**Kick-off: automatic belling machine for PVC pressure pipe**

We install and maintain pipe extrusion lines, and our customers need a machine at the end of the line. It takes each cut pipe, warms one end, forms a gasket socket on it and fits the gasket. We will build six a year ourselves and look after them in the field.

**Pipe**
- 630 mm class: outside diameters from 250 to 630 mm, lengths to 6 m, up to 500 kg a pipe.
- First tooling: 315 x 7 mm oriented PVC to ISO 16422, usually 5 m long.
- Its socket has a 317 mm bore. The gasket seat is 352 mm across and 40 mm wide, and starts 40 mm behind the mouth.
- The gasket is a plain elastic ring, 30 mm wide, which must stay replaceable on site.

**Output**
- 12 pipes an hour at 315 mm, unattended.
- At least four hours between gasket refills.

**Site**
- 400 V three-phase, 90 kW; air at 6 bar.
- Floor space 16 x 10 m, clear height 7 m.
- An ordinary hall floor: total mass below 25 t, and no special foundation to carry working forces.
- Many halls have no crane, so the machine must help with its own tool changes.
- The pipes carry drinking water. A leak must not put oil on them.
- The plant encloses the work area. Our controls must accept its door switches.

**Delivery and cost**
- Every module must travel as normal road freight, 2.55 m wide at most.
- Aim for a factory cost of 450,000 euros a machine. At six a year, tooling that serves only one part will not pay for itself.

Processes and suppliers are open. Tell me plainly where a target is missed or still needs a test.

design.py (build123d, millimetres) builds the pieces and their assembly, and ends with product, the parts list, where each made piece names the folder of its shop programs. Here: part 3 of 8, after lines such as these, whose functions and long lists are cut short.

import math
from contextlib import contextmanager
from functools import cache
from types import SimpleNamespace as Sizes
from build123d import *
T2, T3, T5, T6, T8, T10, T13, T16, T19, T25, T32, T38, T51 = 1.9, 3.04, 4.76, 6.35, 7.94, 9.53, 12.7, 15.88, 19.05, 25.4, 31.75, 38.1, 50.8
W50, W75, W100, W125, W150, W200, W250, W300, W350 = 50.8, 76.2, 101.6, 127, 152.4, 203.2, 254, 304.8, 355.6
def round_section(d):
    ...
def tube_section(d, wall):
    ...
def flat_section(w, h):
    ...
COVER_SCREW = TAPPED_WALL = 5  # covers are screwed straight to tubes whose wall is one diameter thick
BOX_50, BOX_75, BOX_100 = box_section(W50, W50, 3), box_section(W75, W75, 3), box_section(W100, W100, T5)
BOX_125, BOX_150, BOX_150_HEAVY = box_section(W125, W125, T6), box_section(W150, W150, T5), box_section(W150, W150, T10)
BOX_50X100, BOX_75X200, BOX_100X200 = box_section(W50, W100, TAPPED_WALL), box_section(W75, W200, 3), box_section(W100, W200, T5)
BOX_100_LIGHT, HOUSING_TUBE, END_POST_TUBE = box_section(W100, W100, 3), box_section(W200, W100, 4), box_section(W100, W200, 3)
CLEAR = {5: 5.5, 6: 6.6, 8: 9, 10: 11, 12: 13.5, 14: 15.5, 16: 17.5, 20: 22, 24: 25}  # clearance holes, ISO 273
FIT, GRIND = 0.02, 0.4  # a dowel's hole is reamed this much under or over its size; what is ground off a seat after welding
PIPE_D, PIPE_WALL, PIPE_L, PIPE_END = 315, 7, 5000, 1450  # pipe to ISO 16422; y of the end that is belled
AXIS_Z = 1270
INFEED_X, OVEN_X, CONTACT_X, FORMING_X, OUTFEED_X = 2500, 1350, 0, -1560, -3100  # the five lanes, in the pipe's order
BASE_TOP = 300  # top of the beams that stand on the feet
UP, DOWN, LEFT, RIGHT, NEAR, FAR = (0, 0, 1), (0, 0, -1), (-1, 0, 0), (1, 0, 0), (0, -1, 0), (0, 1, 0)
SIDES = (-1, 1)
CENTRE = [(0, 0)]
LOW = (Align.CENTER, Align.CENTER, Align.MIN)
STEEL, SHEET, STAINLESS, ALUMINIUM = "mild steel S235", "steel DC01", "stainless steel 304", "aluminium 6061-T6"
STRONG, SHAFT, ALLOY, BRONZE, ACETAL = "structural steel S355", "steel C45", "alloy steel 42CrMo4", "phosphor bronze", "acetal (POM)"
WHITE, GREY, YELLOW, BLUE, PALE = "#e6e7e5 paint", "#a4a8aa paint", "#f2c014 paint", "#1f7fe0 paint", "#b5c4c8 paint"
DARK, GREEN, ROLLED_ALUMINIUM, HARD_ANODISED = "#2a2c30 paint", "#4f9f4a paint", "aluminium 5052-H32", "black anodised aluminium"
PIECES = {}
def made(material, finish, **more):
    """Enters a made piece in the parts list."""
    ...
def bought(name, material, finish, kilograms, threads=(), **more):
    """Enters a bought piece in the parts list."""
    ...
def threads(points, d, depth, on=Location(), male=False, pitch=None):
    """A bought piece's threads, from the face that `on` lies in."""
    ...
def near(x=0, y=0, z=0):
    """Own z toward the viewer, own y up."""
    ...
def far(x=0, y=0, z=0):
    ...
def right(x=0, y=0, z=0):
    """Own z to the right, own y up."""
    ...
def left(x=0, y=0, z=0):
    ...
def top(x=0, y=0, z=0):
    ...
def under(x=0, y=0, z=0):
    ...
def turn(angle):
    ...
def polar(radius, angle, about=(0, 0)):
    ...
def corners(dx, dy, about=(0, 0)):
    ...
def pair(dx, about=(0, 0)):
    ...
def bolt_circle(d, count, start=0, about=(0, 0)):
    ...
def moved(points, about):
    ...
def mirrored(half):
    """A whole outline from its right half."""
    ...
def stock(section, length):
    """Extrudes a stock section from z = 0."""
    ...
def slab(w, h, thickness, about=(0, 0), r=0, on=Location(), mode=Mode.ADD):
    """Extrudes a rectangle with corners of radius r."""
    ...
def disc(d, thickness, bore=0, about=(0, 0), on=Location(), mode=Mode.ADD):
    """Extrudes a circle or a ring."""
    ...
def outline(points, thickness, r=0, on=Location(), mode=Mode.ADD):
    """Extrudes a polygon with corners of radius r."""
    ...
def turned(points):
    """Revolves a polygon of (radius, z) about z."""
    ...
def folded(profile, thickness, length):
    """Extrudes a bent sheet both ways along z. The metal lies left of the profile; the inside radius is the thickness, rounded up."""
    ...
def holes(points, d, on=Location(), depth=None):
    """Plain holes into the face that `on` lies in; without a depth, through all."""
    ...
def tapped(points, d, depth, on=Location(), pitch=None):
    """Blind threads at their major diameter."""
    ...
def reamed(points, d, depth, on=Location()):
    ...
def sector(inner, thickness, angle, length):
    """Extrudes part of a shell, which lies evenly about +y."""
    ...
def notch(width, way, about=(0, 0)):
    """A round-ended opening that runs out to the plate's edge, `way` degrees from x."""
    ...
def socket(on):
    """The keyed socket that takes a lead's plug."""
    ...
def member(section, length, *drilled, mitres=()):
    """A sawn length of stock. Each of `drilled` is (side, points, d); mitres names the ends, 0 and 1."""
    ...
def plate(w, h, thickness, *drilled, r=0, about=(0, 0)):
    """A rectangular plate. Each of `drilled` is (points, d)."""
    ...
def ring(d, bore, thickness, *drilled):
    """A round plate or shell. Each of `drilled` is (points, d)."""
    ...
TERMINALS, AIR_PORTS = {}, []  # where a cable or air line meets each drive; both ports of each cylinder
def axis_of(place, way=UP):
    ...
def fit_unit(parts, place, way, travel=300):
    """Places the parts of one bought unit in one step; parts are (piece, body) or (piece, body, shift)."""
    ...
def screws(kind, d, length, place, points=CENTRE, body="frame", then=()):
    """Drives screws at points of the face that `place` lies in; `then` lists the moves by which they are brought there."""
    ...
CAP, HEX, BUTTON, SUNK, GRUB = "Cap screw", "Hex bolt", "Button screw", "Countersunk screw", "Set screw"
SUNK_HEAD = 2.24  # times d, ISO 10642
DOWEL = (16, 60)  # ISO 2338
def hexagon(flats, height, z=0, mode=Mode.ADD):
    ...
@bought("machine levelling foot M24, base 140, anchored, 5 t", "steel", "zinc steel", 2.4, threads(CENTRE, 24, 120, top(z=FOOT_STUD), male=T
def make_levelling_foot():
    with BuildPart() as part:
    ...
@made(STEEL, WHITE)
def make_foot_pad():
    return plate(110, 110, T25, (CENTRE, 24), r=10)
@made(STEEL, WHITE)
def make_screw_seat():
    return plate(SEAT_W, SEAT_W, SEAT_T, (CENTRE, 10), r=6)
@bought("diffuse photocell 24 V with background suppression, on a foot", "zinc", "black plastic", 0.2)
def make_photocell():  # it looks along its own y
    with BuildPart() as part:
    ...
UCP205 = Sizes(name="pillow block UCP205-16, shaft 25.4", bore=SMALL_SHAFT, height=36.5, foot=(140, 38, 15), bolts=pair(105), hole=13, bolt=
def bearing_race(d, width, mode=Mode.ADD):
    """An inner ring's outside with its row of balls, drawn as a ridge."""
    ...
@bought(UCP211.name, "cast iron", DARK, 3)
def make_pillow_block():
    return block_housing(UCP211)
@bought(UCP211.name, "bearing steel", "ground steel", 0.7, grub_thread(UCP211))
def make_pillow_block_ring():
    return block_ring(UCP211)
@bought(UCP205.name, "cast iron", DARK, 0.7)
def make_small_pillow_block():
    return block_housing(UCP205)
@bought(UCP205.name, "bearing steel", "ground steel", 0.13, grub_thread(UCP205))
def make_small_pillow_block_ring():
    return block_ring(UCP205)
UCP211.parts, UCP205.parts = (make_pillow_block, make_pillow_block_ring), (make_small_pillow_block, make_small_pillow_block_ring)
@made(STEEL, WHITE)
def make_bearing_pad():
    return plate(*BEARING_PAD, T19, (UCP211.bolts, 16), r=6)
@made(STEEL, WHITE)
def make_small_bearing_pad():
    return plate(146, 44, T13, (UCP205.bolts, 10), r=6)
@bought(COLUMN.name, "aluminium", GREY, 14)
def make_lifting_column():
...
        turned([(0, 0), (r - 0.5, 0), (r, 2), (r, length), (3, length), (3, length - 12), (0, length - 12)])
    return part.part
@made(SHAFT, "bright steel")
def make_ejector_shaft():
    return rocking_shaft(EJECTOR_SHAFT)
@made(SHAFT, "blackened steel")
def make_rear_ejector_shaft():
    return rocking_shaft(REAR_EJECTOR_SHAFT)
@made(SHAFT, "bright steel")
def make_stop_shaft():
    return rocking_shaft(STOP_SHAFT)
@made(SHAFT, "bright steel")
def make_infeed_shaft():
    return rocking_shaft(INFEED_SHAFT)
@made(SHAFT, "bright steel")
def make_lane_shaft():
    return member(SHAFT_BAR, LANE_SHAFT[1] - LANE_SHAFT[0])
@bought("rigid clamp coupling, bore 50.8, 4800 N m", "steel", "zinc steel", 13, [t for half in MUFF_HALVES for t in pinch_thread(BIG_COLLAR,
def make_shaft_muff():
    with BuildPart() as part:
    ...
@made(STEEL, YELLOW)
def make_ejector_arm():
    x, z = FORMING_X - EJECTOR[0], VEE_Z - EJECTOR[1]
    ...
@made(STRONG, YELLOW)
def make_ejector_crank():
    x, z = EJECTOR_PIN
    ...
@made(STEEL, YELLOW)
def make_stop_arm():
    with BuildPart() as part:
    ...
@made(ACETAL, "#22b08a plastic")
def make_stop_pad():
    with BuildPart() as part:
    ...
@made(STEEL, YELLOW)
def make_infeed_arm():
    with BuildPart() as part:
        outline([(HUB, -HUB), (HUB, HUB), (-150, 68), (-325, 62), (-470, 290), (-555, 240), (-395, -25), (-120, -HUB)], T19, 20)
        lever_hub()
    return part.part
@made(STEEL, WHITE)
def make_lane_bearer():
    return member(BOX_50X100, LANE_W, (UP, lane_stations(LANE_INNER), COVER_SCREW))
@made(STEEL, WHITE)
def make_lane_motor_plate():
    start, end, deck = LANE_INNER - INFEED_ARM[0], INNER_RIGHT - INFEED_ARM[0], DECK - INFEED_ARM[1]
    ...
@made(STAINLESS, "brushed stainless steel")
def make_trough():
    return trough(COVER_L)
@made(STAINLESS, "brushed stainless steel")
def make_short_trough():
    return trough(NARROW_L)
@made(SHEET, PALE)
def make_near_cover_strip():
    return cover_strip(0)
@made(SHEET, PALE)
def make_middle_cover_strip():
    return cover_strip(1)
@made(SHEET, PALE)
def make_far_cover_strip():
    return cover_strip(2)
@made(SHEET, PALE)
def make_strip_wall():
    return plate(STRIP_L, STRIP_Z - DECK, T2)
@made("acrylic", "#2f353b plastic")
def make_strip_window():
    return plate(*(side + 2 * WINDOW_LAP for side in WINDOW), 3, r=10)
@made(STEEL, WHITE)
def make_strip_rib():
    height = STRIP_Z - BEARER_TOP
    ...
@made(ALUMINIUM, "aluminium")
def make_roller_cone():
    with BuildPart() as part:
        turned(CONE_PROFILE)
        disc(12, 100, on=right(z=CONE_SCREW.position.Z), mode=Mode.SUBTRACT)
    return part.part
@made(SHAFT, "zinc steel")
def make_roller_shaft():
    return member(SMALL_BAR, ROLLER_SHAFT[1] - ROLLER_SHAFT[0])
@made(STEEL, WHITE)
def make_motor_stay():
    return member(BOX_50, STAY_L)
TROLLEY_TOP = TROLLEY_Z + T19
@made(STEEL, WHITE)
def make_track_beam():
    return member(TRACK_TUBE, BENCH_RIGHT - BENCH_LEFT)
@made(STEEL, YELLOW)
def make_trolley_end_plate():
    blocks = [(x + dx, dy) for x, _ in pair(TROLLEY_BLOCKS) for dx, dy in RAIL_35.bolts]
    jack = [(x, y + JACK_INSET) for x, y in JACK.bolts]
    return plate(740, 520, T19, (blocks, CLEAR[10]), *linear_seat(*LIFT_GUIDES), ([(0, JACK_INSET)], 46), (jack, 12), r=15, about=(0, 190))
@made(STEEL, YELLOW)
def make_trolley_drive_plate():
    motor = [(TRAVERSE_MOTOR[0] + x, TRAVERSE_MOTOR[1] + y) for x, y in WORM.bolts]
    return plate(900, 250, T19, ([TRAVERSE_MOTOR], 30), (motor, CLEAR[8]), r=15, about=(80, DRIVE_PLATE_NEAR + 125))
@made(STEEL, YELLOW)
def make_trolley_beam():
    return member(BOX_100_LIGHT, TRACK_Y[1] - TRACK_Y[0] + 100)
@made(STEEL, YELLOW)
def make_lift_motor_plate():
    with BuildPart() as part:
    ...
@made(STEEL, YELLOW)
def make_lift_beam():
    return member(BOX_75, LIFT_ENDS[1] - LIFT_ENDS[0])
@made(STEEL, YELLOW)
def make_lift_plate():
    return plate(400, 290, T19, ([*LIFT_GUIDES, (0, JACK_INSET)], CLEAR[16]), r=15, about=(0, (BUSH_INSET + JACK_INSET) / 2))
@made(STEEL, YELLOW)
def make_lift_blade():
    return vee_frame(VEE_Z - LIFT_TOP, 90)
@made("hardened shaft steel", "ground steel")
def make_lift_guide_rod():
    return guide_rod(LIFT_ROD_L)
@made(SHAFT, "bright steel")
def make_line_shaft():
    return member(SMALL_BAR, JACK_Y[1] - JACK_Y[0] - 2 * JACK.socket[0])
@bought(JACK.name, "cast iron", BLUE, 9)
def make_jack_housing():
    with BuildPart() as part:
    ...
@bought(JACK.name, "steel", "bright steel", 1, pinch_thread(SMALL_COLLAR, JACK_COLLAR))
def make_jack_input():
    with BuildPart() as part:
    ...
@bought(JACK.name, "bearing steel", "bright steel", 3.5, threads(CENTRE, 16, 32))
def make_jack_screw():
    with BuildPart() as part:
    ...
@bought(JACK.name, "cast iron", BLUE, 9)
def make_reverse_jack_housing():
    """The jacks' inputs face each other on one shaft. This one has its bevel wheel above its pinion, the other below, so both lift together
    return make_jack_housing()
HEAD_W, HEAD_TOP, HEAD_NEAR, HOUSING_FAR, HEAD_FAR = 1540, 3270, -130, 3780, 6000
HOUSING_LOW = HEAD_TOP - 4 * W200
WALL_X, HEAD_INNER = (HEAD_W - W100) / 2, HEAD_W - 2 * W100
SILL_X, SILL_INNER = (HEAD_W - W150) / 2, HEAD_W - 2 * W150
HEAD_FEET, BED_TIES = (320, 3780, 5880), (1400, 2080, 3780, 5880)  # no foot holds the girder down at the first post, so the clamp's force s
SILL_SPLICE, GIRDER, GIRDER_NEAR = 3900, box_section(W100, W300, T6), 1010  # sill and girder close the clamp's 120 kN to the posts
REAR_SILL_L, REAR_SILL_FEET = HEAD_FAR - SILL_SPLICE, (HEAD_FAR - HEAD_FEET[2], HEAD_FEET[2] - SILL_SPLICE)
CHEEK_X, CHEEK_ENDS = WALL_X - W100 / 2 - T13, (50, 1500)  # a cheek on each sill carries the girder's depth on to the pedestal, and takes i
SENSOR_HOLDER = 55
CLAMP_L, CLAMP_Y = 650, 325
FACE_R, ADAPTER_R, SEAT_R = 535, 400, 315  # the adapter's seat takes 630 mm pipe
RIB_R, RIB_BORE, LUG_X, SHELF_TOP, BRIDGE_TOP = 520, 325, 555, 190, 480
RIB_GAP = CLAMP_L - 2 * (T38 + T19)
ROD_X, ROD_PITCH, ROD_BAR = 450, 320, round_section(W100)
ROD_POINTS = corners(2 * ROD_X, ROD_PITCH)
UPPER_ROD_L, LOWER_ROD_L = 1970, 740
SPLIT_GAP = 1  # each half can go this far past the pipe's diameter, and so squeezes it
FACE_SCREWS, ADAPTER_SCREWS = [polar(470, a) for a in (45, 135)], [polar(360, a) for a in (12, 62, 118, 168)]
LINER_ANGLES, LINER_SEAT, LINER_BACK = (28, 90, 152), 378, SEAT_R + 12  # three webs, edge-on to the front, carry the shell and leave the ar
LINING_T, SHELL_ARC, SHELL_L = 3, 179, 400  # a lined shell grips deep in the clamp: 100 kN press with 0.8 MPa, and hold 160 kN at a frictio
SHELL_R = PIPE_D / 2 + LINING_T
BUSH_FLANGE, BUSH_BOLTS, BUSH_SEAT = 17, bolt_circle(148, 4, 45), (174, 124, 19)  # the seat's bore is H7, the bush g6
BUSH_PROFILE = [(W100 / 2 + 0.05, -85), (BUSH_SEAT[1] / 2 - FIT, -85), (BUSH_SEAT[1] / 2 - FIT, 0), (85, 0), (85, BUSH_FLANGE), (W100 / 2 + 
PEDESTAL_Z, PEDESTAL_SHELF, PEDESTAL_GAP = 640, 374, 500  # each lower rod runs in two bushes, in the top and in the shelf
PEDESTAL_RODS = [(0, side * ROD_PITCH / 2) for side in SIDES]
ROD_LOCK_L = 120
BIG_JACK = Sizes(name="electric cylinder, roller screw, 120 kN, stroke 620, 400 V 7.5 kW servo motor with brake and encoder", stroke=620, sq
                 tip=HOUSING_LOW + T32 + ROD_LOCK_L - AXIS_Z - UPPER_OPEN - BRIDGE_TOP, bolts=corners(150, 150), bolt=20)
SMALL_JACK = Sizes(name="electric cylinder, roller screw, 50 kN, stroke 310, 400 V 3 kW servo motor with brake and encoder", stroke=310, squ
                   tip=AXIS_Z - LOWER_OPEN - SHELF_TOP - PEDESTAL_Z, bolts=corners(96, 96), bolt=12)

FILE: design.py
# Beds and carriages
BED_GAUGE, BED_ENDS, BED_MID, BED_TOP = 800, (1300, 4120), 2500, BASE_TOP + W150
FORMING_FACE, CONTACT_FACE = 2850, 2250  # y of each tool plate as drawn
CARRIAGE_Z, GROUND_PLATE = BED_TOP + RAIL_55.seat + RAIL_55.top, T25 - GRIND
CARRIAGE_TOP = CARRIAGE_Z + GROUND_PLATE
CARRIAGE_BLOCKS, CARRIAGE_ENDS, CARRIAGE_W = (-150, 650), (-230, 730), 1040
TOOL_PLATE, TOOL_PLATE_BOLTS = 980, corners(780, 780)
SCREW_Z, SCREW_D, SCREW_LEAD, JOURNAL = BASE_TOP + GROUND_PLATE + 106, 80, 20, 60
DRIVE_END, LOCK_THREAD = 55, 22  # the coupling's seat is under the lock nut's minor diameter
SCREW_THREAD, SCREW_ENDS = (2130, 3700), (2040, 3945)
BALL_SCREW = "ball screw and nut 80 x 20, thread 1570 long, 320 kN"
NUT_Y, NUT_BOLTS = 650, [polar(76, a) for a in (0, 45, 90, 135, 180)]
SUPPORT_BOLTS, SUPPORT_FOOT = corners(220, 70), 28
SERVO_Y, SERVO_BOLTS = 4080, corners(160, 160)

FIXED_L, FLOATING_L = 2 * (BED_TIES[2] - SCREW_THREAD[1]), 2 * (SCREW_THREAD[0] - BED_TIES[1])
LOCK_NUT_Y, COUPLING_ENDS, SCREW_COLLAR = BED_TIES[2] + FIXED_L / 2, (3885, 4015), clamp_collar(DRIVE_END, 12)


def bush_holes(points):
    return points, BUSH_SEAT[1] + 4


@made(STRONG, WHITE)
def make_head_sill():
    return member(BOX_150_HEAVY, SILL_SPLICE, (DOWN, stations(HEAD_FEET[:2], 0), CLEAR[24]))


@made(STEEL, WHITE)
def make_rear_sill():
    """Also the beams of the hot-air oven's bed."""
    return member(BOX_150, REAR_SILL_L, (DOWN, stations(REAR_SILL_FEET, 0), CLEAR[24]))


@made(STRONG, WHITE)
def make_sill_girder():
    return member(GIRDER, HOUSING_FAR - GIRDER_NEAR)


@made(STRONG, WHITE)
def make_thrust_tie():
    return member(BOX_150_HEAVY, SILL_INNER)


@made(STRONG, WHITE)
def make_forming_bed_beam():
    return member(BOX_150_HEAVY, BED_ENDS[1] - BED_ENDS[0])


@made(STEEL, WHITE)
def make_sill_tie():
    return member(BOX_150, SILL_INNER)


@made(STEEL, WHITE)
def make_bed_beam():
    return member(BOX_150, BED_ENDS[1] - BED_ENDS[0])


@made(STRONG, WHITE)
def make_head_post():
    return member(BOX_100X200, HOUSING_LOW - BASE_TOP - GIRDER["h"])


@made(STEEL, WHITE)
def make_head_end_post():
    return member(END_POST_TUBE, HOUSING_LOW - BASE_TOP)


@made(STEEL, WHITE)
def make_housing_side_tube():
    return member(HOUSING_TUBE, HOUSING_FAR - HEAD_NEAR, mitres=[1])


@made(STEEL, WHITE)
def make_housing_front_tube():
    return member(HOUSING_TUBE, HEAD_W, mitres=[0, 1])


@made(SHEET, WHITE)
def make_housing_face():
    return plate(HEAD_W, HEAD_TOP - HOUSING_LOW, T3, r=6)


@made(STEEL, WHITE)
def make_head_rear_beam():
    return member(BOX_100_LIGHT, HEAD_FAR - HOUSING_FAR)


@made(STEEL, WHITE)
def make_head_rear_post():
    return member(BOX_100_LIGHT, 4 * W200 - 2 * W100)


@made(STEEL, WHITE)
def make_head_tie():
    return member(BOX_100_LIGHT, HEAD_INNER)


@made(STRONG, WHITE)
def make_head_deep_tie():
    return member(BOX_100X200, HEAD_INNER)


@made(STEEL, WHITE)
def make_head_gusset():
    with BuildPart() as part:
        outline([(0, 0), (-1850, 0), (-1850, -50), (0, -540)], T6)
    return part.part


FLOOR_FAR = 680  # of the housing's floor plate


@made(STRONG, WHITE)
def make_housing_floor():
    start = HEAD_NEAR + W100
    return plate(HEAD_INNER, FLOOR_FAR - start, T32, bush_holes(ROD_POINTS), (CENTRE, 90), (BIG_JACK.bolts, CLEAR[20]), about=(0, (start + FLOOR_FAR) / 2 - CLAMP_Y))


@made(STEEL, WHITE)
def make_housing_roof():
    with BuildPart() as part:
        add(plate(HEAD_W - 30, 880, T10, bush_holes(ROD_POINTS), r=10))
        slab(230, 440, T10, (0, 105), 15, mode=Mode.SUBTRACT)
    return part.part


@made(STRONG, WHITE)
def make_pedestal_web():
    with BuildPart() as part:
        outline(mirrored([(CHEEK_X, 0), (CHEEK_X, PEDESTAL_Z - BASE_TOP), (350, PEDESTAL_Z - BASE_TOP), (280, 170)]), T13)
    return part.part


@made(STRONG, WHITE)
def make_pedestal_top():
    return plate(330, 530, T32, bush_holes(PEDESTAL_RODS), (CENTRE, 60), (SMALL_JACK.bolts, CLEAR[12]), about=(65, 0))


@made(STRONG, WHITE)
def make_pedestal_shelf():
    width = CHEEK_X - ROD_X + 100
    with BuildPart() as part:
        add(plate(width, PEDESTAL_GAP, T10, bush_holes(PEDESTAL_RODS), about=(width / 2 - 100, 0)))
        slab(240, SMALL_JACK.square + 6, T10, (-50, 0), 8, mode=Mode.SUBTRACT)  # for the cylinder
    return part.part


@made(STRONG, WHITE)
def make_pedestal_cheek():
    (start, end), high, deep = CHEEK_ENDS, PEDESTAL_Z - BASE_TOP, GIRDER["h"] - 12
    with BuildPart() as part:
        outline([(start, 0), (end, 0), (end, 100), (GIRDER_NEAR + 250, deep), (700, deep), (2 * CLAMP_Y - start, high), (start, high)], T13)
    return part.part


@made(STEEL, WHITE)
def make_bush_seat():
    """Ground in line with its fellow after welding."""
    with BuildPart() as part:
        disc(BUSH_SEAT[0], BUSH_SEAT[2], BUSH_SEAT[1])
        chamfer(part.edges().filter_by(GeomType.CIRCLE), 1)
        holes(BUSH_BOLTS, 10)
    return part.part


@made(BRONZE, "bronze")
def make_rod_bush():
    with BuildPart() as part:
        turned(BUSH_PROFILE)
        chamfer(part.edges().group_by(Axis.Z)[0].filter_by(GeomType.CIRCLE) + part.edges().group_by(Axis.Z)[-1].filter_by(GeomType.CIRCLE), 1)
        holes(BUSH_BOLTS, CLEAR[10])
    return part.part


def clamp_rod(length):
    with BuildPart() as part:
        stock(ROD_BAR, length)
        tapped(CENTRE, 24, 48, under())
    return part.part


@made("hardened shaft steel", "chrome")
def make_upper_clamp_rod():
    with BuildPart() as part:
        add(clamp_rod(UPPER_ROD_L))
        tapped(CENTRE, 8, 20, top(z=UPPER_ROD_L))
    return part.part


@made(STEEL, "zinc steel")
def make_rod_cap():
    with BuildPart() as part:
        disc(110, T10)
        with Locations((0, 0, T10)):
            CounterSinkHole(CLEAR[8] / 2, SUNK_HEAD * 8 / 2, counter_sink_angle=90)
    return part.part


@made("hardened shaft steel", "chrome")
def make_lower_clamp_rod():
    return clamp_rod(LOWER_ROD_L)


def half_ring(outer, inner, thickness):
    with BuildSketch() as sketch:
        Circle(outer)
        Circle(inner, mode=Mode.SUBTRACT)
        split(bisect_by=Plane((0, SPLIT_GAP, 0), z_dir=FAR))
    extrude(sketch.sketch, thickness)


@made(STEEL, DARK)
def make_clamp_rib():
    with BuildPart() as part:
        half_ring(RIB_R, RIB_BORE, T19)
        for about in pair(2 * LUG_X - 100, (0, (SHELF_TOP + 10 + SPLIT_GAP) / 2)):
            slab(130, SHELF_TOP + 10 - SPLIT_GAP, T19, about)
        holes(FACE_SCREWS + ADAPTER_SCREWS, CLEAR[12])
    return part.part


@made(STEEL, DARK)
def make_clamp_shelf():
    return plate(2 * (LUG_X - T13 - ROD_X), RIB_GAP, T25, ([(0, k * ROD_PITCH / 2) for k in (-1, 0, 1)], CLEAR[24]))


HORN_SCREWS = [(0, 50), (0, 120)]


@made(STEEL, DARK)
def make_clamp_cheek():
    return plate(RIB_GAP, SHELF_TOP - 20, T13, (HORN_SCREWS, 12), about=(0, SHELF_TOP / 2))


@made(STRONG, DARK)
def make_clamp_bridge():
    return plate(260, RIB_GAP, T51, (CENTRE, CLEAR[24]))


@made(STEEL, "blackened steel")
def make_clamp_horn():
    with BuildPart() as part:
        outline(mirrored([(20, -120), (45, -70), (45, 250)]), T19, 8)
        holes(HORN_SCREWS, CLEAR[12])
    return part.part


@made(SHEET, YELLOW)
def make_horn_shim():
    """It covers the upper half's cheek."""
    return plate(RIB_GAP - 16, SHELF_TOP, T2, (HORN_SCREWS, CLEAR[12]), r=4, about=(0, SHELF_TOP / 2 + 5))


@made(ALUMINIUM, "aluminium")
def make_clamp_face_ring():
    with BuildPart() as part:
        half_ring(FACE_R, ADAPTER_R + 2, T38)
        tapped(FACE_SCREWS, 12, 24, under())
    return part.part


def radial(radius, angle):
    return turn(angle) * right(radius, 0, T38 / 2)


@made(ALUMINIUM, "aluminium")
def make_clamp_adapter():
    with BuildPart() as part:
        half_ring(ADAPTER_R, SEAT_R, T38)
        for angle in LINER_ANGLES:  # seats for the liner's screws and webs
            slab(80, 36, T38, (LINER_SEAT + 40, 0), 10, turn(angle), Mode.SUBTRACT)
            slab(80, 48, T38, (LINER_BACK - 40, 0), 10, turn(angle), Mode.SUBTRACT)
            holes(CENTRE, CLEAR[12], radial(LINER_SEAT, angle), 70)
        tapped(ADAPTER_SCREWS, 12, 24, under())
    return part.part


@made(ALUMINIUM, HARD_ANODISED)
def make_clamp_liner():
    """A web of the liner; x runs along the pipe, y away from its axis."""
    end, root = CLAMP_L / 2, SHELL_R + T13
    back = mirrored([(end, LINER_BACK), (end - 35, LINER_BACK), (end - 45, LINER_BACK - 10)])
    with BuildPart() as part:
        outline([(end, root), *back, (-end, LINER_BACK - 45), (end - SHELL_L, root)], T19)
        tapped(pair(CLAMP_L - T38), 12, 27, far(0, LINER_BACK, T19 / 2))
    return part.part


@made(ROLLED_ALUMINIUM, HARD_ANODISED)
def make_liner_shell():
    with BuildPart() as part:
        sector(SHELL_R, T13, SHELL_ARC, SHELL_L)
    return part.part


@bought("fine-ribbed grip lining 500 x 400 x 3, 80 Shore A", "rubber CR", "black rubber", 0.8)
def make_grip_lining():
    with BuildPart() as part:
        sector(PIPE_D / 2, LINING_T, SHELL_ARC, SHELL_L)
    return part.part


@bought("rod lock for an 80 rod, set by its springs and freed by air, holds 30 kN, with switch", "steel", "blackened steel", 22)
def make_rod_lock():
    """Holds the raised clamp half should the cylinder's belt or brake fail."""
    return plate(BIG_JACK.square, BIG_JACK.square, ROD_LOCK_L, (CENTRE, BIG_JACK.rod + 0.2), (BIG_JACK.bolts, CLEAR[20]), r=10)


def jack_case(s):
    side, length = s.motor
    offset = (s.square + side) / 2 + 15
    with BuildPart() as part:
        slab(s.square, s.square, -50, r=10)
        slab(s.square - 20, s.square - 20, -s.length, r=25)
        slab(s.square, offset + (s.square + side) / 2, 90, (0, (offset + (side - s.square) / 2) / 2), 15, top(z=-s.length))  # belt case
        slab(side, side, length, (0, offset), 18, top(z=90 - s.length))  # motor
        socket(top(0, offset, 90 - s.length + length))
        holes(CENTRE, s.rod + 0.1, depth=s.stroke + 100)
        holes(s.bolts, s.bolt, depth=2.5 * s.bolt)
    return part.part


def jack_rod(s):
    with BuildPart() as part:
        disc(s.rod, s.tip + s.stroke + 100, on=top(z=-s.stroke - 100))
        holes(CENTRE, 24, top(z=s.tip), 48)
    return part.part


@bought(BIG_JACK.name, "steel", DARK, 125, threads(BIG_JACK.bolts, 20, 50))
def make_clamp_cylinder():
    return jack_case(BIG_JACK)


@bought(BIG_JACK.name, "steel", "chrome", 25, threads(CENTRE, 24, 48, top(z=BIG_JACK.tip)))
def make_clamp_cylinder_rod():
    return jack_rod(BIG_JACK)


@bought(SMALL_JACK.name, "steel", DARK, 34, threads(SMALL_JACK.bolts, 12, 30))
def make_electric_cylinder():
    return jack_case(SMALL_JACK)


@bought(SMALL_JACK.name, "steel", "chrome", 6, threads(CENTRE, 24, 48, top(z=SMALL_JACK.tip)))
def make_electric_cylinder_rod():
    return jack_rod(SMALL_JACK)


BIG_JACK.parts, SMALL_JACK.parts = (make_clamp_cylinder, make_clamp_cylinder_rod), (make_electric_cylinder, make_electric_cylinder_rod)


def electric_cylinder(s, place, body, grip, length, on="frame"):
    names = fit_unit(zip(s.parts, (on, body)), place, axis_of(place, DOWN), 1000)
    screws(CAP, s.bolt, length, place * top(z=grip), s.bolts, on)
    TERMINALS[names[0]] = on, place * top(0, (s.square + s.motor[0]) / 2 + 15, 90 - s.length + s.motor[1])
    return names


@bought("pipe sensor bar with photocells, 24 V", "aluminium", "anodised aluminium", 2.5)
def make_sensor_bar():
    with BuildPart() as part:
        slab(140, 50, 14, r=5)
        slab(45, 45, 850, r=4)
        slab(SENSOR_HOLDER, SENSOR_HOLDER, 85, r=5)
        disc(14, 80, on=right(-38, 0, 60))  # locking pin
        slab(26, 220, -3, (0, 200), on=near(y=-22.5), mode=Mode.SUBTRACT)  # window
        holes(UCP205.bolts, CLEAR[10])
    return part.part


# ---------------------------------------------------------------- Ball screws and tool carriages

@bought(BALL_SCREW, "bearing steel", "bright steel", 68, threads(CENTRE, JOURNAL, LOCK_THREAD, top(z=LOCK_NUT_Y + LOCK_THREAD - SCREW_ENDS[0]), male=True))
def make_ball_screw():
    with BuildPart() as part:
        disc(DRIVE_END, SCREW_ENDS[1] - SCREW_ENDS[0])
        disc(JOURNAL, LOCK_NUT_Y + LOCK_THREAD - SCREW_ENDS[0])
        disc(SCREW_D, SCREW_THREAD[1] - SCREW_THREAD[0], on=top(z=SCREW_THREAD[0] - SCREW_ENDS[0]))
    return part.part


@bought(BALL_SCREW, "bearing steel", "grey steel", 12)
def make_ball_nut():
    with BuildPart() as part:
        disc(180, 25, SCREW_D + 0.1)
        disc(125, -150, SCREW_D + 0.1)
        holes(NUT_BOLTS, CLEAR[12])
    return part.part


@bought("bearing lock nut KM12, M60 x 2, self-locking", "steel", "blackened steel", 0.17, threads(CENTRE, JOURNAL, 11, under()))
def make_bearing_lock_nut():
    with BuildPart() as part:
        disc(80, 11, JOURNAL)
        for about in bolt_circle(80, 4):
            slab(7, 7, 11, about, mode=Mode.SUBTRACT)
    return part.part


def screw_support(length):
    with BuildPart() as part:
        slab(270, 110, SUPPORT_FOOT, r=8, on=far(y=-106))
        slab(170, 190, length, (0, -11), 20, top(z=-length / 2))
        holes(SUPPORT_BOLTS, CLEAR[20], far())
        bearing_race(85.1, length, Mode.SUBTRACT)
    return part.part


def support_ring(length):
    with BuildPart() as part:
        bearing_race(85, length)
        holes(CENTRE, JOURNAL - 0.02)
    return part.part


FIXED_UNIT, FLOATING_UNIT = "fixed bearing unit 60, roller thrust bearings, sealed", "floating bearing unit 60, sealed"


@bought(FIXED_UNIT, "steel", "blackened steel", 30)
def make_fixed_support():
    return screw_support(FIXED_L)


@bought(FIXED_UNIT, "bearing steel", "ground steel", 3.5)
def make_fixed_support_ring():
    return support_ring(FIXED_L)


@bought(FLOATING_UNIT, "steel", "blackened steel", 20)
def make_floating_support():
    return screw_support(FLOATING_L)


@bought(FLOATING_UNIT, "bearing steel", "ground steel", 2)
def make_floating_support_ring():
    return support_ring(FLOATING_L)


COUPLING_COLLARS = [top(), top(z=COUPLING_ENDS[1] - COUPLING_ENDS[0] - SCREW_COLLAR.length)]


@bought("bellows coupling 55 x 55 with clamp hubs, 1000 N m", "steel", "bright steel", 5, [t for collar in COUPLING_COLLARS for t in pinch_thread(SCREW_COLLAR, collar)])
def make_screw_coupling():
    with BuildPart() as part:
        disc(100, COUPLING_COLLARS[1].position.Z - SCREW_COLLAR.length, on=top(z=SCREW_COLLAR.length))
        for collar in COUPLING_COLLARS:
            slit_collar(SCREW_COLLAR, collar)
        holes(CENTRE, DRIVE_END)
    return part.part


FORMING_SERVO = Sizes(name="servo motor 400 V 12 kW 3000 rpm with brake, absolute encoder and 16:1 planetary gear, 580 N m", motor=(220, 480), rated=160000, peak=160000, speed=62)  # no more than the clamp's lining holds
CONTACT_SERVO = Sizes(name="servo motor 400 V 3 kW 3000 rpm with brake, absolute encoder and 10:1 planetary gear, 90 N m", motor=(130, 300), rated=25000, peak=35000, speed=100)
GEAR_L = 240


def servo_case(s):
    with BuildPart() as part:
        slab(200, 200, 40, r=15)
        disc(190, GEAR_L)
        slab(s.motor[0], s.motor[0], s.motor[1], r=25, on=top(z=GEAR_L))
        disc(110, 50, on=top(z=GEAR_L + s.motor[1]))  # encoder
        socket(top(z=GEAR_L + s.motor[1] + 50))
        holes(SERVO_BOLTS, 16, depth=36)
        with Locations((0, 0, 40)):
            bearing_race(JOURNAL + 0.1, 80.2, Mode.SUBTRACT)
    return part.part


def servo_shaft():
    with BuildPart() as part:
        disc(DRIVE_END, SCREW_ENDS[1] + 10 - SERVO_Y)
        with Locations((0, 0, 40)):
            bearing_race(JOURNAL, 80)
    return part.part


@bought(FORMING_SERVO.name, "steel", DARK, 95, threads(SERVO_BOLTS, 16, 36, under()))
def make_forming_servo():
    return servo_case(FORMING_SERVO)


@bought(FORMING_SERVO.name, "steel", "bright steel", 5)
def make_forming_servo_shaft():
    return servo_shaft()


@bought(CONTACT_SERVO.name, "steel", DARK, 45, threads(SERVO_BOLTS, 16, 36, under()))
def make_contact_servo():
    return servo_case(CONTACT_SERVO)


@bought(CONTACT_SERVO.name, "steel", "bright steel", 5)
def make_contact_servo_shaft():
    return servo_shaft()


FORMING_SERVO.parts, CONTACT_SERVO.parts = (make_forming_servo, make_forming_servo_shaft), (make_contact_servo, make_contact_servo_shaft)


@made(STEEL, WHITE)
def make_support_pad():
    return plate(290, 175, GROUND_PLATE, (SUPPORT_BOLTS, 20), about=(0, 22.5))


@made(STEEL, WHITE)
def make_servo_plate():
    with BuildPart() as part:
        slab(BED_GAUGE - W150, 220, T19, (0, -10))
        holes(CENTRE, 70)
        holes(SERVO_BOLTS, CLEAR[16])
    return part.part


@made(STEEL, YELLOW)
def make_carriage_base():
    blocks = [(x + dx, y + dy) for x, _ in pair(BED_GAUGE) for y in CARRIAGE_BLOCKS for dy, dx in RAIL_55.bolts]
    with BuildPart() as part:
        slab(CARRIAGE_W, CARRIAGE_ENDS[1] - CARRIAGE_ENDS[0], GROUND_PLATE, (0, sum(CARRIAGE_ENDS) / 2), 10)
        slab(220, 440, T25, (0, 320), 60, mode=Mode.SUBTRACT)
        holes(blocks, CLEAR[RAIL_55.bolt])
    return part.part


MANDREL_BOLTS, PUSH_RODS, COLLAR_RODS = corners(170, 170), [(0, -68), (0, 68)], pair(440)
TOOL_DOWELS = [(0, -125), (0, 125)]  # tight in the upright, they locate the tool plate and the tool on the axis
MANIFOLD, MANIFOLD_SCREWS = (0, 410), pair(180)
TOOL_FLANGE_BOLTS, LANCES, MANDREL_HEATERS, CARTRIDGE_L = bolt_circle(880, 8, 22.5), bolt_circle(660, 4, 45), pair(240), 100
TOOL_HOLES = [(CENTRE, 80), (LANCES, 22), (MANDREL_HEATERS, 9), (PUSH_RODS, 32), (COLLAR_RODS, 56), (MANDREL_BOLTS, CLEAR[16]), ([p for about in COLLAR_RODS for p in moved(SMALL_JACK.bolts, about)], CLEAR[12])]


@made(STEEL, YELLOW)
def make_carriage_upright():
    height = AXIS_Z - CARRIAGE_TOP
    return plate(CARRIAGE_W - 2 * T13 - 30, height + 460, T25, *TOOL_HOLES, (TOOL_PLATE_BOLTS, 20), (TOOL_DOWELS, DOWEL[0] - FIT), (moved(MANIFOLD_SCREWS, MANIFOLD), 8),
                 about=(0, (460 - height) / 2))


@made(STEEL, YELLOW)
def make_carriage_cheek():
    with BuildPart() as part:
        outline([(CARRIAGE_ENDS[0] + 15, 0), (CARRIAGE_ENDS[1] - 15, 0), (CARRIAGE_ENDS[1] - 15, 150), (520, 860), (120, 1150), (T25, 1150), (T25, 330), (CARRIAGE_ENDS[0] + 15, 60)], T13)
        outline([(150, 150), (560, 150), (460, 520), (150, 520)], T13, 50, mode=Mode.SUBTRACT)
    return part.part


@made(STRONG, YELLOW)
def make_carriage_keel():
    """Takes the forming thrust from the upright to the nut."""
    height = AXIS_Z - CARRIAGE_TOP + SEGMENT_WALL[0]
    with BuildPart() as part:
        outline([(2 * T25, 0), (NUT_Y + 50, 0), (NUT_Y + 50, 120), (-SEGMENT_WALL_Z, height), (2 * T25, height)], T13)
    return part.part


@made(STEEL, YELLOW)
def make_nut_bracket():
    height = CARRIAGE_Z - SCREW_Z
    with BuildPart() as part:
        outline(mirrored([(110, -30), (200, height)]), T51 - GRIND)
        notch(128, -90)
        holes(NUT_BOLTS, 12)
    return part.part


@made(STEEL, "zinc steel")
def make_tool_plate():
    return plate(TOOL_PLATE, TOOL_PLATE, T25, *TOOL_HOLES, (TOOL_PLATE_BOLTS, CLEAR[20]), (TOOL_FLANGE_BOLTS, 12), (TOOL_DOWELS, DOWEL[0] + FIT), r=70)


# ---------------------------------------------------------------- Mandrel for 315 mm pipe

MANDREL_R = 158.5  # the socket's bore, ISO 16422
GROOVE_R, SOCKET_LIP = 176, 40  # the gasket's seat, and its distance from the socket's mouth, which the collar sets
BODY_L, BODY_POCKET, FORMER_L, FORMER_POCKET = 250, (148, 124), 250, (140, 125)  # pockets: radius, depth
# Six wide segments and six keys between them shut into one ring when spread. The keys sink twice as fast, and so make room for the segments.
SEGMENT_COUNT, SEGMENT_T, SEGMENT_EDGE, SEGMENT_PLAY, SEGMENT_STROKE = 6, 40, 4, 0.3, 100
KEY_ARC, KEY_FLANK, FLANK_PLAY, SEGMENT_STEM = 16, 23, 0.1, 17  # degrees of the ring; each flank's angle to the key's middle; half the width of a segment's stem
WIDE, KEY = (Sizes(tilt=tilt, lift=SEGMENT_STROKE * math.tan(math.radians(tilt)), eye=eye_r, root=root, start=start)
             for tilt, eye_r, root, start in ((11, 120, 100, 0), (22, 114, 91.5, 180 / SEGMENT_COUNT)))  # radii as spread
FORMER_Z, SEGMENT_Z = BODY_L + SEGMENT_T + SEGMENT_PLAY, BODY_L + SEGMENT_PLAY / 2
POCKET_FLOOR = BODY_L - BODY_POCKET[1]
DRY_COAT = "nickel"  # nickel with PTFE, 0.01 thick, on which the segments run without oil
DOWEL_D, DOWEL_L = 20, 185
DOWEL_NECK = Sizes(d=18, w=6.5, z=6 - DOWEL_L / 2)  # a set screw in the operating plate's rim reaches into it, so the dowel can't creep
DOWEL_KEEPER = right(DOWEL_NECK.d / 2 + 6, 0, DOWEL_NECK.z)
TIE_PLAY = 0.06  # the operating plate slides on the tie rod; both are ground
PUSH_PLATE_Z, PUSH_PLATE_T, CAGE_RING_Z, CAGE_RING_T = POCKET_FLOOR + 1, 22, FORMER_Z + 1, 16  # plate and ring hold each dowel at both ends
CAGE_HUB, CAGE_SCREWS = 50, bolt_circle(85, SEGMENT_COUNT)
TIE_R, TIE_L, TIE_SPIGOT = 35, BODY_POCKET[1] + SEGMENT_T + SEGMENT_PLAY + FORMER_POCKET[1], (25, 85)
PUSH_ROD_L = 310
YOKE_Z = PUSH_PLATE_Z - PUSH_ROD_L - T25
SEGMENT_WALL_Z, SEGMENT_WALL = YOKE_Z - SMALL_JACK.tip, (-260, 280)
PILOT_R, NOSE_L, SPIGOT = PIPE_D / 2 - PIPE_WALL - 1.5, 280, (130, 10)
COLLAR_Z, COLLAR_SCREWS = SMALL_JACK.tip - 2 * T25, bolt_circle(332, 12)
COLLAR_PLAY, COLLAR_FLOOR = 0.5, 50  # a side: the mandrel's radius grows 0.06 at its 50 C, and 0.19 at its heaters' cut-out
COLLAR_PRESS = BODY_L - SOCKET_LIP - COLLAR_Z - T38 - COLLAR_FLOOR  # the rest of its stroke strips the socket, once the segments are sunk
CHAMBER_D, CHAMBER_L = 800, 620


def dowel_place(s, z=0):
    """The middle of an inclined dowel, seen from a piece whose own z = 0 lies at z. Its rear edge lies just inside the operating plate."""
    tilt = math.radians(s.tilt)
    middle = PUSH_PLATE_Z + DOWEL_D / 2 * math.sin(tilt) + DOWEL_L / 2 * math.cos(tilt)
    return Pos(s.eye - s.lift + (SEGMENT_Z + SEGMENT_T / 2 - middle) * math.tan(tilt), 0, middle - z) * Rot(0, -s.tilt, 0)


def spokes(s):
    return [turn(s.start + 360 * k / SEGMENT_COUNT) for k in range(SEGMENT_COUNT)]


def dowel_places(z):
    return [spoke * dowel_place(s, z) for s in (WIDE, KEY) for spoke in spokes(s)]


def dowel_seats(d, z):
    with Locations(*dowel_places(z)):
        Cylinder(d / 2, DOWEL_L + 40, mode=Mode.SUBTRACT)


def cartridge_holes(points):
    with Locations(*points):
        Cylinder(6.25, CARTRIDGE_L + 0.2, align=LOW, mode=Mode.SUBTRACT)
        with Locations((0, 0, CARTRIDGE_L + 0.2)):
            Cone(6.25, 0, 3.75, align=LOW, mode=Mode.SUBTRACT)


@made(ALLOY, "chrome")
def make_mandrel_body():
    bore = TIE_SPIGOT[0]
    with BuildPart() as part:
        turned([(bore, 1), (bore + 1, 0), (MANDREL_R - 1, 0), (MANDREL_R, 1), (MANDREL_R, BODY_L - 4), (MANDREL_R - 2, BODY_L), (BODY_POCKET[0], BODY_L), (BODY_POCKET[0], POCKET_FLOOR), (bore, POCKET_FLOOR)])
        holes(PUSH_RODS, 23)
        tapped(MANDREL_BOLTS, 16, 36, under())
        reamed(TOOL_DOWELS, DOWEL[0] + FIT, 14, under())
        cartridge_holes(MANDREL_HEATERS)
    return part.part


@made(STEEL, "blackened steel")
def make_mandrel_washer():
    return ring(76, CLEAR[24], T13)


@made(ALLOY, "chrome")
def make_mandrel_former():
    r, depth = FORMER_POCKET
    with BuildPart() as part:
        turned([(r, 0), (MANDREL_R - 1, 0), (MANDREL_R, 1), (MANDREL_R, 180), (PILOT_R, 220), (PILOT_R, FORMER_L), (SPIGOT[0] + 1, FORMER_L), (SPIGOT[0], FORMER_L - 1),
                (SPIGOT[0], FORMER_L - SPIGOT[1] - 1), (TIE_SPIGOT[0], FORMER_L - SPIGOT[1] - 1), (TIE_SPIGOT[0], depth), (r, depth)])
    return part.part


@made(ALLOY, "chrome")
def make_mandrel_nose():
    r = SPIGOT[0] - 0.1
    with BuildPart() as part:
        with BuildSketch(Plane.XZ):
            with BuildLine():
                Polyline((50, NOSE_L), (32, NOSE_L), (32, NOSE_L - 100), (12.5, NOSE_L - 100), (12.5, 110), (r - 12, 110), (r - 12, -SPIGOT[1]),
                         (r - 1, -SPIGOT[1]), (r, 1 - SPIGOT[1]), (r, 0), (PILOT_R, 0), (PILOT_R, 70))
                RadiusArc((PILOT_R, 70), (50, NOSE_L), -320)
            make_face()
        revolve(axis=Axis.Z)
    return part.part


TIE_ENDS, TIE_THREAD = (under(z=-TIE_SPIGOT[1]), top(z=TIE_L + TIE_SPIGOT[1])), 66


@made(ALLOY, "bright steel", threads=[t for end in TIE_ENDS for t in threads(CENTRE, 24, TIE_THREAD, end)])
def make_mandrel_tie_rod():
    """Its spigots centre the former on the body, and its shoulders set the segments' slot."""
    r, spigot, reach = TIE_R - TIE_PLAY / 2, TIE_SPIGOT[0] - FIT, TIE_SPIGOT[1]
    rear = [(0, -reach), (spigot - 1, -reach), (spigot, 1 - reach), (spigot, 0), (r - 1, 0), (r, 1)]
    with BuildPart() as part:
        turned(rear + [(x, TIE_L - z) for x, z in reversed(rear)])
        for end in TIE_ENDS:
            tapped(CENTRE, 24, TIE_THREAD, end)
    return part.part


@made(SHAFT, "bright steel")
def make_operating_plate():
    rim, end = BODY_POCKET[0] - 2, CAGE_RING_Z - PUSH_PLATE_Z
    with BuildPart() as part:
        turned([(TIE_R, 1), (TIE_R + 1, 0), (rim - 1, 0), (rim, 1), (rim, PUSH_PLATE_T - 1), (rim - 1, PUSH_PLATE_T), (CAGE_HUB, PUSH_PLATE_T),
                (CAGE_HUB, end - 1), (CAGE_HUB - 1, end), (TIE_R + 1, end), (TIE_R, end - 1)])
        dowel_seats(DOWEL_D - FIT, PUSH_PLATE_Z)
        for place in dowel_places(PUSH_PLATE_Z):
            disc(6, 30, on=place * right(z=DOWEL_NECK.z), mode=Mode.SUBTRACT)
        tapped(CAGE_SCREWS, 6, 16, top(z=end))
        with Locations(*[(x, y, PUSH_PLATE_T) for x, y in PUSH_RODS]):
            CounterSinkHole(CLEAR[10] / 2, SUNK_HEAD * 10 / 2, counter_sink_angle=90)
    return part.part


@made(SHAFT, "bright steel")
def make_cage_ring():
    with BuildPart() as part:
        disc(240, CAGE_RING_T, 2 * TIE_R)
        chamfer(part.edges().filter_by(GeomType.CIRCLE), 1)
        dowel_seats(DOWEL_D + FIT, CAGE_RING_Z)
        holes(CAGE_SCREWS, CLEAR[6])
    return part.part


def groove_segment(s, corner, way, run, root_half, blend):
    """A segment as spread: its flank leaves the rim's corner for `run`, `way` degrees from x, and blends into the side of its stem."""
    knee = polar(run, way, corner)
    half = [(s.root, root_half), knee, polar(-20, way, corner), (GROOVE_R + 30, 0)]
    with BuildPart() as part:
        disc(2 * GROOVE_R, SEGMENT_T)
        chamfer(part.edges().filter_by(GeomType.CIRCLE), SEGMENT_EDGE)
        with BuildSketch() as sketch:
            Polygon(*[(x, -y) for x, y in half], *half[-2::-1], align=None)
            fillet([v for v in sketch.vertices() if abs(v.X - knee[0]) < 0.01], blend)
        extrude(sketch.sketch, SEGMENT_T, mode=Mode.INTERSECT)
        holes(CENTRE, DOWEL_D + 0.5, Pos(s.lift, 0) * dowel_place(s, SEGMENT_Z), DOWEL_L)
    return part.part


@made(ALLOY, DRY_COAT)
def make_mandrel_segment():
    corner, flank = polar(GROOVE_R, KEY.start - KEY_ARC / 2), KEY.start + KEY_FLANK
    return groove_segment(WIDE, corner, 180 + flank, (corner[1] - SEGMENT_STEM) / math.sin(math.radians(flank)), SEGMENT_STEM, 10)


@made(ALLOY, DRY_COAT)
def make_key_segment():
    def room(x):
        """Half the width that the segments' stems leave it when sunk."""
        return (x - KEY.lift) * math.tan(pitch) - (SEGMENT_STEM + 0.5) / math.cos(pitch)

    pitch, flank = math.radians(KEY.start), math.radians(KEY_FLANK)
    corner = polar(GROOVE_R, KEY_ARC / 2, (0, -FLANK_PLAY))
    run = (room(corner[0]) - corner[1]) / (math.sin(flank) + math.cos(flank) * math.tan(pitch))
    return groove_segment(KEY, corner, 180 - KEY_FLANK, run, room(KEY.root), 12)


@bought("ground angle pin 20 m6 x 185 with retaining groove, hardened to 60 HRC", "bearing steel", "ground steel", 0.45)
def make_segment_dowel():
    with BuildPart() as part:
        Cylinder(DOWEL_D / 2, DOWEL_L)
        chamfer(part.edges().filter_by(GeomType.CIRCLE), 0.5)
        disc(DOWEL_D + 2, DOWEL_NECK.w, DOWEL_NECK.d, on=top(z=DOWEL_NECK.z - DOWEL_NECK.w / 2), mode=Mode.SUBTRACT)
    return part.part


STUD_L = 380


@cache
def make_tool_stud():
    return ring(24, 0, -STUD_L)


@cache
def make_tool_nut():
    with BuildPart() as part:
        hexagon(36, 21.5)
        holes(CENTRE, 24)
    return part.part

PIECES.update({"Tool stud": {"bought": f"ROD M24x{STUD_L}"}, "Tool nut": {"bought": "ISO4032 M24"}})
PUSH_BAR = round_section(22.225)


@made("hardened shaft steel", "ground steel")
def make_push_rod():
    with BuildPart() as part:
        stock(PUSH_BAR, PUSH_ROD_L)
        for end in (under(), top(z=PUSH_ROD_L)):
            tapped(CENTRE, 10, 24, end)
    return part.part


@made(STEEL, "zinc steel")
def make_segment_yoke():
    with BuildPart() as part:
        add(plate(80, 180, T25, (CENTRE, CLEAR[24]), r=15))
        with Locations(*[(x, y, T25) for x, y in PUSH_RODS]):
            CounterSinkHole(CLEAR[10] / 2, SUNK_HEAD * 10 / 2, counter_sink_angle=90)
    return part.part


@made(STRONG, YELLOW)
def make_segment_wall():
    with BuildPart() as part:
        slab(CARRIAGE_W - 2 * T13 - 30, SEGMENT_WALL[1] - SEGMENT_WALL[0], T38, (0, sum(SEGMENT_WALL) / 2))
        for x, _ in COLLAR_RODS:  # the collar's cylinders pass through
            slab(150, 300, T38, (x, 70), 20, mode=Mode.SUBTRACT)
        holes(CENTRE, 56)
        holes(SMALL_JACK.bolts, CLEAR[12])
    return part.part


@made(ALLOY, "bright steel")
def make_shaping_collar():
    r = MANDREL_R + COLLAR_PLAY
    with BuildPart() as part:
        turned([(r + 1, 0), (173, 0), (173, 69), (172, 70), (168, 70), (166.5, 64), (166.5, COLLAR_FLOOR + 2), (r, COLLAR_FLOOR - 2), (r, 1)])
        tapped(COLLAR_SCREWS, 6, 24, under())
    return part.part


@made(STRONG, "zinc steel")
def make_collar_plate():
    with BuildPart() as part:
        disc(520, T38, 2 * MANDREL_R + 4)
        holes(COLLAR_RODS, CLEAR[24])
        holes(COLLAR_SCREWS, CLEAR[6])
    return part.part


@made(STAINLESS, "stainless steel")
def make_chamber_flange():
    return ring(940, 600, T13, (TOOL_FLANGE_BOLTS, CLEAR[12]), (LANCES, 12))


LANCE_JETS, JET_D = [(0, z) for z in range(200, 600, 60)], 1.5  # all 28 take 4 m3/min at 6 bar: 49 mm2 on a hose of 284


@bought("air nozzle bar 16 x 590, seven jets of 1.5, M12, with push-in fitting", "stainless steel", "stainless steel", 0.7, threads(CENTRE, 12, T13, male=True))
def make_cooling_lance():
    with BuildPart() as part:
        turned([(3.5, -T13), (6, -T13), (6, 0), (8, 0), (8, 590), (0, 590), (0, 585), (3.5, 585)])
        with BuildSketch():
            RegularPolygon(11, 6, major_radius=False)
            Circle(8, mode=Mode.SUBTRACT)
        extrude(amount=12)
        holes(LANCE_JETS, JET_D, left(-8), 6)
    return part.part


@bought("air manifold with solenoid valve G3/4, 24 V, four outlets for 12 mm tube", "aluminium", "anodised aluminium", 1.6)
def make_cooling_manifold():
    with BuildPart() as part:
        slab(204, 50, 6, r=5)
        slab(156, 60, 45, r=4)
        disc(40, 85)  # coil
        holes(MANIFOLD_SCREWS, CLEAR[8])
    return part.part


def lance_place(at, k):
    """Its jets point at the socket."""
    x, y = LANCES[k]
    return at * top(x, y, T13) * turn(math.degrees(math.atan2(y, x)))


@made(STAINLESS, "stainless steel")
def make_chamber_shell():
    return ring(CHAMBER_D, CHAMBER_D - 2 * T5, CHAMBER_L)


@made(STAINLESS, "stainless steel")
def make_chamber_rim():
    return ring(CHAMBER_D + 20, CHAMBER_D - 50, T13)


# ---------------------------------------------------------------- Contact oven; z runs forward from the tool plate

# Four heated shoes stand open while the pipe enters, and then close on it
SLEEVE_L, SHOE_L, SHOE_ARC, SHOE_OPEN, SHOE_STROKE = 595, 450, 88, 9, 10
SHOE_Z, SHOE_BACK, SHOE_RIB_TOP, SHOE_ANGLES = T13 + SLEEVE_L - SHOE_L - 5, PIPE_D / 2 + T13, 190, range(45, 360, 90)
SHOE_SCREWS, HEATER_SCREWS, HEATER_BOSS = corners(28, 140), [(0, 50), (0, SHOE_L - 50)], 176.5
SHOE_AIR = Sizes(name="guided compact air cylinder 40 x 10, seals for 150 C, 750 N at 6 bar", body=(48, 112, 44), rods=[(0, -40), (0, 0), (0, 40)], screws=pair(40, (0, -22)), reach=10, pull=630, push=750)
SHOE_CYLINDER = near(0, SHOE_RIB_TOP + SHOE_OPEN + SHOE_AIR.reach, SHOE_Z + SHOE_L / 2)
CARRIER_BAR, CARRIER = flat_section(T19, T38), ((SHOE_AIR.body[0] + T19) / 2, SHOE_CYLINDER.position.Y + SHOE_AIR.body[2] / 2)
OVEN_MOUTH = 340  # the plug's cone stands out ahead of it, and centres an end that is oval or sags
JACKET_D, SLEEVE_SCREWS = 520, [polar(CARRIER[1], angle + 90, polar(CARRIER[0], angle)) for angle in SHOE_ANGLES]
STEM, STEM_L, PLUG_LEAD = tube_section(W150, T13), 280, (0, 30)
PLUG_L, PLUG_HEATERS = 400, bolt_circle(120, 3, 90)  # the stem's wall keeps the cartridges in


@made(STAINLESS, "stainless steel")
def make_contact_flange():
    return ring(940, CLEAR[24], T13, (TOOL_FLANGE_BOLTS, CLEAR[12]), (COLLAR_RODS, 30), ([PLUG_LEAD], 18), (TOOL_DOWELS, DOWEL[0] + FIT))


@made(STAINLESS, "stainless steel")
def make_shoe_carrier():
    with BuildPart() as part:
        stock(CARRIER_BAR, SLEEVE_L)
        tapped(CENTRE, 8, 18, top(z=SLEEVE_L))
        holes([(0, SHOE_CYLINDER.position.Z - T13 + z) for z, _ in SHOE_AIR.screws], 6, right())
    return part.part


@made(ROLLED_ALUMINIUM, "aluminium")
def make_contact_shoe():
    with BuildPart() as part:
        sector(PIPE_D / 2, T13, SHOE_ARC, SHOE_L)
        holes(HEATER_SCREWS, 6, far(y=SHOE_BACK))
    return part.part


@made(ROLLED_ALUMINIUM, "aluminium")
def make_shoe_rib():
    with BuildPart() as part:
        slab(100, 40, T19, (0, SHOE_RIB_TOP - 20))
        holes(CENTRE, 2 * SHOE_BACK)
        tapped([(x, T19 / 2) for x, _ in SHOE_SCREWS[::2]], 6, 12, far(y=SHOE_RIB_TOP))
    return part.part


@bought(SHOE_AIR.name, "aluminium", "anodised aluminium", 0.7)
def make_shoe_cylinder():
    w, h, length = SHOE_AIR.body
    with BuildPart() as part:
        slab(w, h, -length, r=3)
        holes(SHOE_AIR.rods, 16.1, depth=length - 5)
        holes(SHOE_AIR.screws, CLEAR[6], right())
    return part.part


@bought(SHOE_AIR.name, "steel", "chrome", 0.6)
def make_shoe_cylinder_rod():
    with BuildPart() as part:
        slab(44, 160, -6, r=4, on=top(z=SHOE_AIR.reach))
        for about in SHOE_AIR.rods:
            disc(16, -SHOE_AIR.body[2] - 4.8, about=about, on=top(z=SHOE_AIR.reach))
        holes(SHOE_SCREWS, CLEAR[6])
    return part.part


@made(STAINLESS, "stainless steel")
def make_contact_jacket():
    return ring(JACKET_D, JACKET_D - 2 * T3, SLEEVE_L - T10 - 1)


@made(STAINLESS, "stainless steel")
def make_jacket_front_ring():
    return ring(JACKET_D + 20, OVEN_MOUTH, T10, (SLEEVE_SCREWS + bolt_circle(490, 12), CLEAR[8]))


@made(STAINLESS, "stainless steel")
def make_jacket_rear_ring():
    return ring(740, JACKET_D - 9, T10, (bolt_circle(690, 8), CLEAR[10]))


@made(STAINLESS, "stainless steel")
def make_plug_stem():
    return member(STEM, STEM_L)


@made(ALUMINIUM, "aluminium", threads=threads(CENTRE, 24, 56, under()))
def make_heated_plug():
    with BuildPart() as part:
        turned([(0, 0), (PILOT_R - 2, 0), (PILOT_R, 2), (PILOT_R, PLUG_L - 70), (115, PLUG_L), (0, PLUG_L)])
        tapped(CENTRE, 24, 56, under())
        cartridge_holes(PLUG_HEATERS)
        tapped(CENTRE, 20, 30, top(z=PLUG_L))  # for a lifting eye
        tapped(bolt_circle(130, 4, 45), 10, 16, top(z=PLUG_L))
    return part.part


@bought("cartridge heater 12.5 x 100, 400 V 630 W, with thermocouple and cut-out", "stainless steel", "stainless steel", 0.08)
def make_cartridge_heater():
    return ring(12.48, 0, CARTRIDGE_L)


@bought("mica band heater segment 225 x 450, 400 V 3 kW, with thermostat and thermal cut-out", "stainless steel", "stainless steel", 1.8)
def make_band_heater():
    with BuildPart() as part:
        sector(SHOE_BACK, 6, SHOE_ARC - 12, SHOE_L)
        slab(116, 176, SHOE_RIB_TOP, (0, SHOE_L / 2), on=far(), mode=Mode.SUBTRACT)  # for the shoe's ribs
        for about in HEATER_SCREWS:
            disc(16, -5, about=about, on=far(y=HEATER_BOSS))
        holes(HEATER_SCREWS, CLEAR[6], far(y=SHOE_BACK))
    return part.part


# ---------------------------------------------------------------- Hot-air oven

OVEN_W, OVEN_L, OVEN_FACE = 1100, 1200, 2010  # two cases of this length: the chamber, and behind it the heaters and fans
OVEN_MID, OVEN_BLOCKS = 2660, (2760, 3560)
OVEN_BED = OVEN_MID - REAR_SILL_L / 2
TWIN = 34  # a rail and a rack side by side on one beam
OVEN_FEET = [OVEN_BED + y for y in REAR_SILL_FEET]
OVEN_CASE = [(-OVEN_W / 2, OVEN_W / 2 - T2), (-OVEN_W / 2, -OVEN_W / 2), (OVEN_W / 2, -OVEN_W / 2)]
LINER_D, BAFFLE_Z, CORE_TUBE = 640, OVEN_L - T3, tube_section(139.7, 3)
MOUTH_D, FAN_HOLE, BOARD_T, BOARD_SCREWS = 380, 270, 50, bolt_circle(570, 6, 30)  # a board insulates the chamber's mouth
OVEN_LEG_Y, OVEN_LEG_H, OVEN_LEG = 300, AXIS_Z - OVEN_W / 2 - TROLLEY_TOP, mirrored([(-360, 160), (-360, 0)])  # a channel, whose flanges brace it along the travel
MOUTH_SCREWS, HEATER_POINTS, FAN_BOLTS = bolt_circle(960, 4, 45), bolt_circle(500, 6), bolt_circle(320, 4, 45)
OVEN_LEDGE, LEDGE_SCREWS = 36, pair(980) + CENTRE
BACK_SCREWS = [(x, side * (OVEN_W + OVEN_LEDGE) / 2) for x, _ in LEDGE_SCREWS for side in SIDES]
OVEN_MOTOR = (BED_GAUGE / 2 - TWIN - PINION_OFFSET, 0)
OVEN_FRAME_X, OVEN_FRAME_Y, OVEN_TOP_TIES = 1990, [2300, *(2300 - W100 + k * (HEAD_FAR - HOUSING_FAR) for k in (1, 2))], (4800, HEAD_FAR - W100 / 2)
FANS, FAN_Z, FAN_MOTOR = pair(370), 990, (200, 470)  # two upright fans stand side by side on the rear case
FAN_SCREWS = [p for about in FANS for p in moved(FAN_BOLTS, about)]
OVEN_LUG, OVEN_LUG_L, OVEN_BOX = [(0, 160), (0, 0), (150, 0)], 800, left(0, 90) * turn(90)
OVEN_LUGS = [face(OVEN_X + side * 240, OVEN_FACE + OVEN_L / 2, AXIS_Z + OVEN_W / 2) for side, face in zip(SIDES, (far, near))]
PYROMETER_SEAT, PYROMETER_H = top(OVEN_X + 60, OVEN_FACE + 150, AXIS_Z + OVEN_W / 2), 280
FAN = "hot-air plug fan with insulated plug, cooling disc and motor, 400 V 1.1 kW, 2800 rpm"


@made(STEEL, WHITE)
def make_oven_bed_tie():
    return member(BOX_100, BED_GAUGE - W150)


@made(STEEL, WHITE)
def make_oven_trolley():
    blocks = [(x + dx, y + dy) for x, y in corners(BED_GAUGE + 2 * TWIN, OVEN_BLOCKS[1] - OVEN_BLOCKS[0]) for dy, dx in RAIL_35.bolts]
    with BuildPart() as part:
        slab(1000, 940, T19, r=15)
        slab(520, 440, T19, (-100, 0), 60, mode=Mode.SUBTRACT)
        holes(blocks, CLEAR[10])
        holes([OVEN_MOTOR], 30)
        holes(moved(WORM.bolts, OVEN_MOTOR), CLEAR[8])
    return part.part


@made(STEEL, WHITE)
def make_oven_leg():
    with BuildPart() as part:
        folded(OVEN_LEG, T5, OVEN_LEG_H)
        slab(480, OVEN_LEG_H - 140, T5, r=50, on=far(), mode=Mode.SUBTRACT)
    return part.part


@made(STAINLESS, "brushed stainless steel")
def make_oven_case_half():
    with BuildPart() as part:
        folded(OVEN_CASE, T2, OVEN_L)
    return part.part


@made(STAINLESS, "brushed stainless steel")
def make_oven_front():
    return plate(OVEN_W + 10, OVEN_W + 10, T5, (CENTRE, LINER_D - 16), (MOUTH_SCREWS, COVER_SCREW), r=5)


HEATER_FLANGE_SCREWS = [p for about in HEATER_POINTS for p in pair(56, about)]


@made(STAINLESS, "brushed stainless steel")
def make_oven_back():
    return plate(OVEN_W + 10, OVEN_W + 2 * OVEN_LEDGE, T6, (BACK_SCREWS, CLEAR[8]), (HEATER_POINTS, 34), (HEATER_FLANGE_SCREWS, 6), r=5)


@made(STAINLESS, "black paint")
def make_fan_hood():
    roof = far(0, -OVEN_W / 2, FAN_Z - OVEN_L / 2)
    with BuildPart() as part:
        folded(OVEN_CASE, T2, OVEN_L)
        holes(FANS, FAN_HOLE, roof)
        holes(FAN_SCREWS, CLEAR[10], roof)
    return part.part


@made(STAINLESS, "black paint")
def make_fan_plate():
    return plate(760, 380, T8, (FANS, FAN_HOLE), (FAN_SCREWS, 8), r=40)
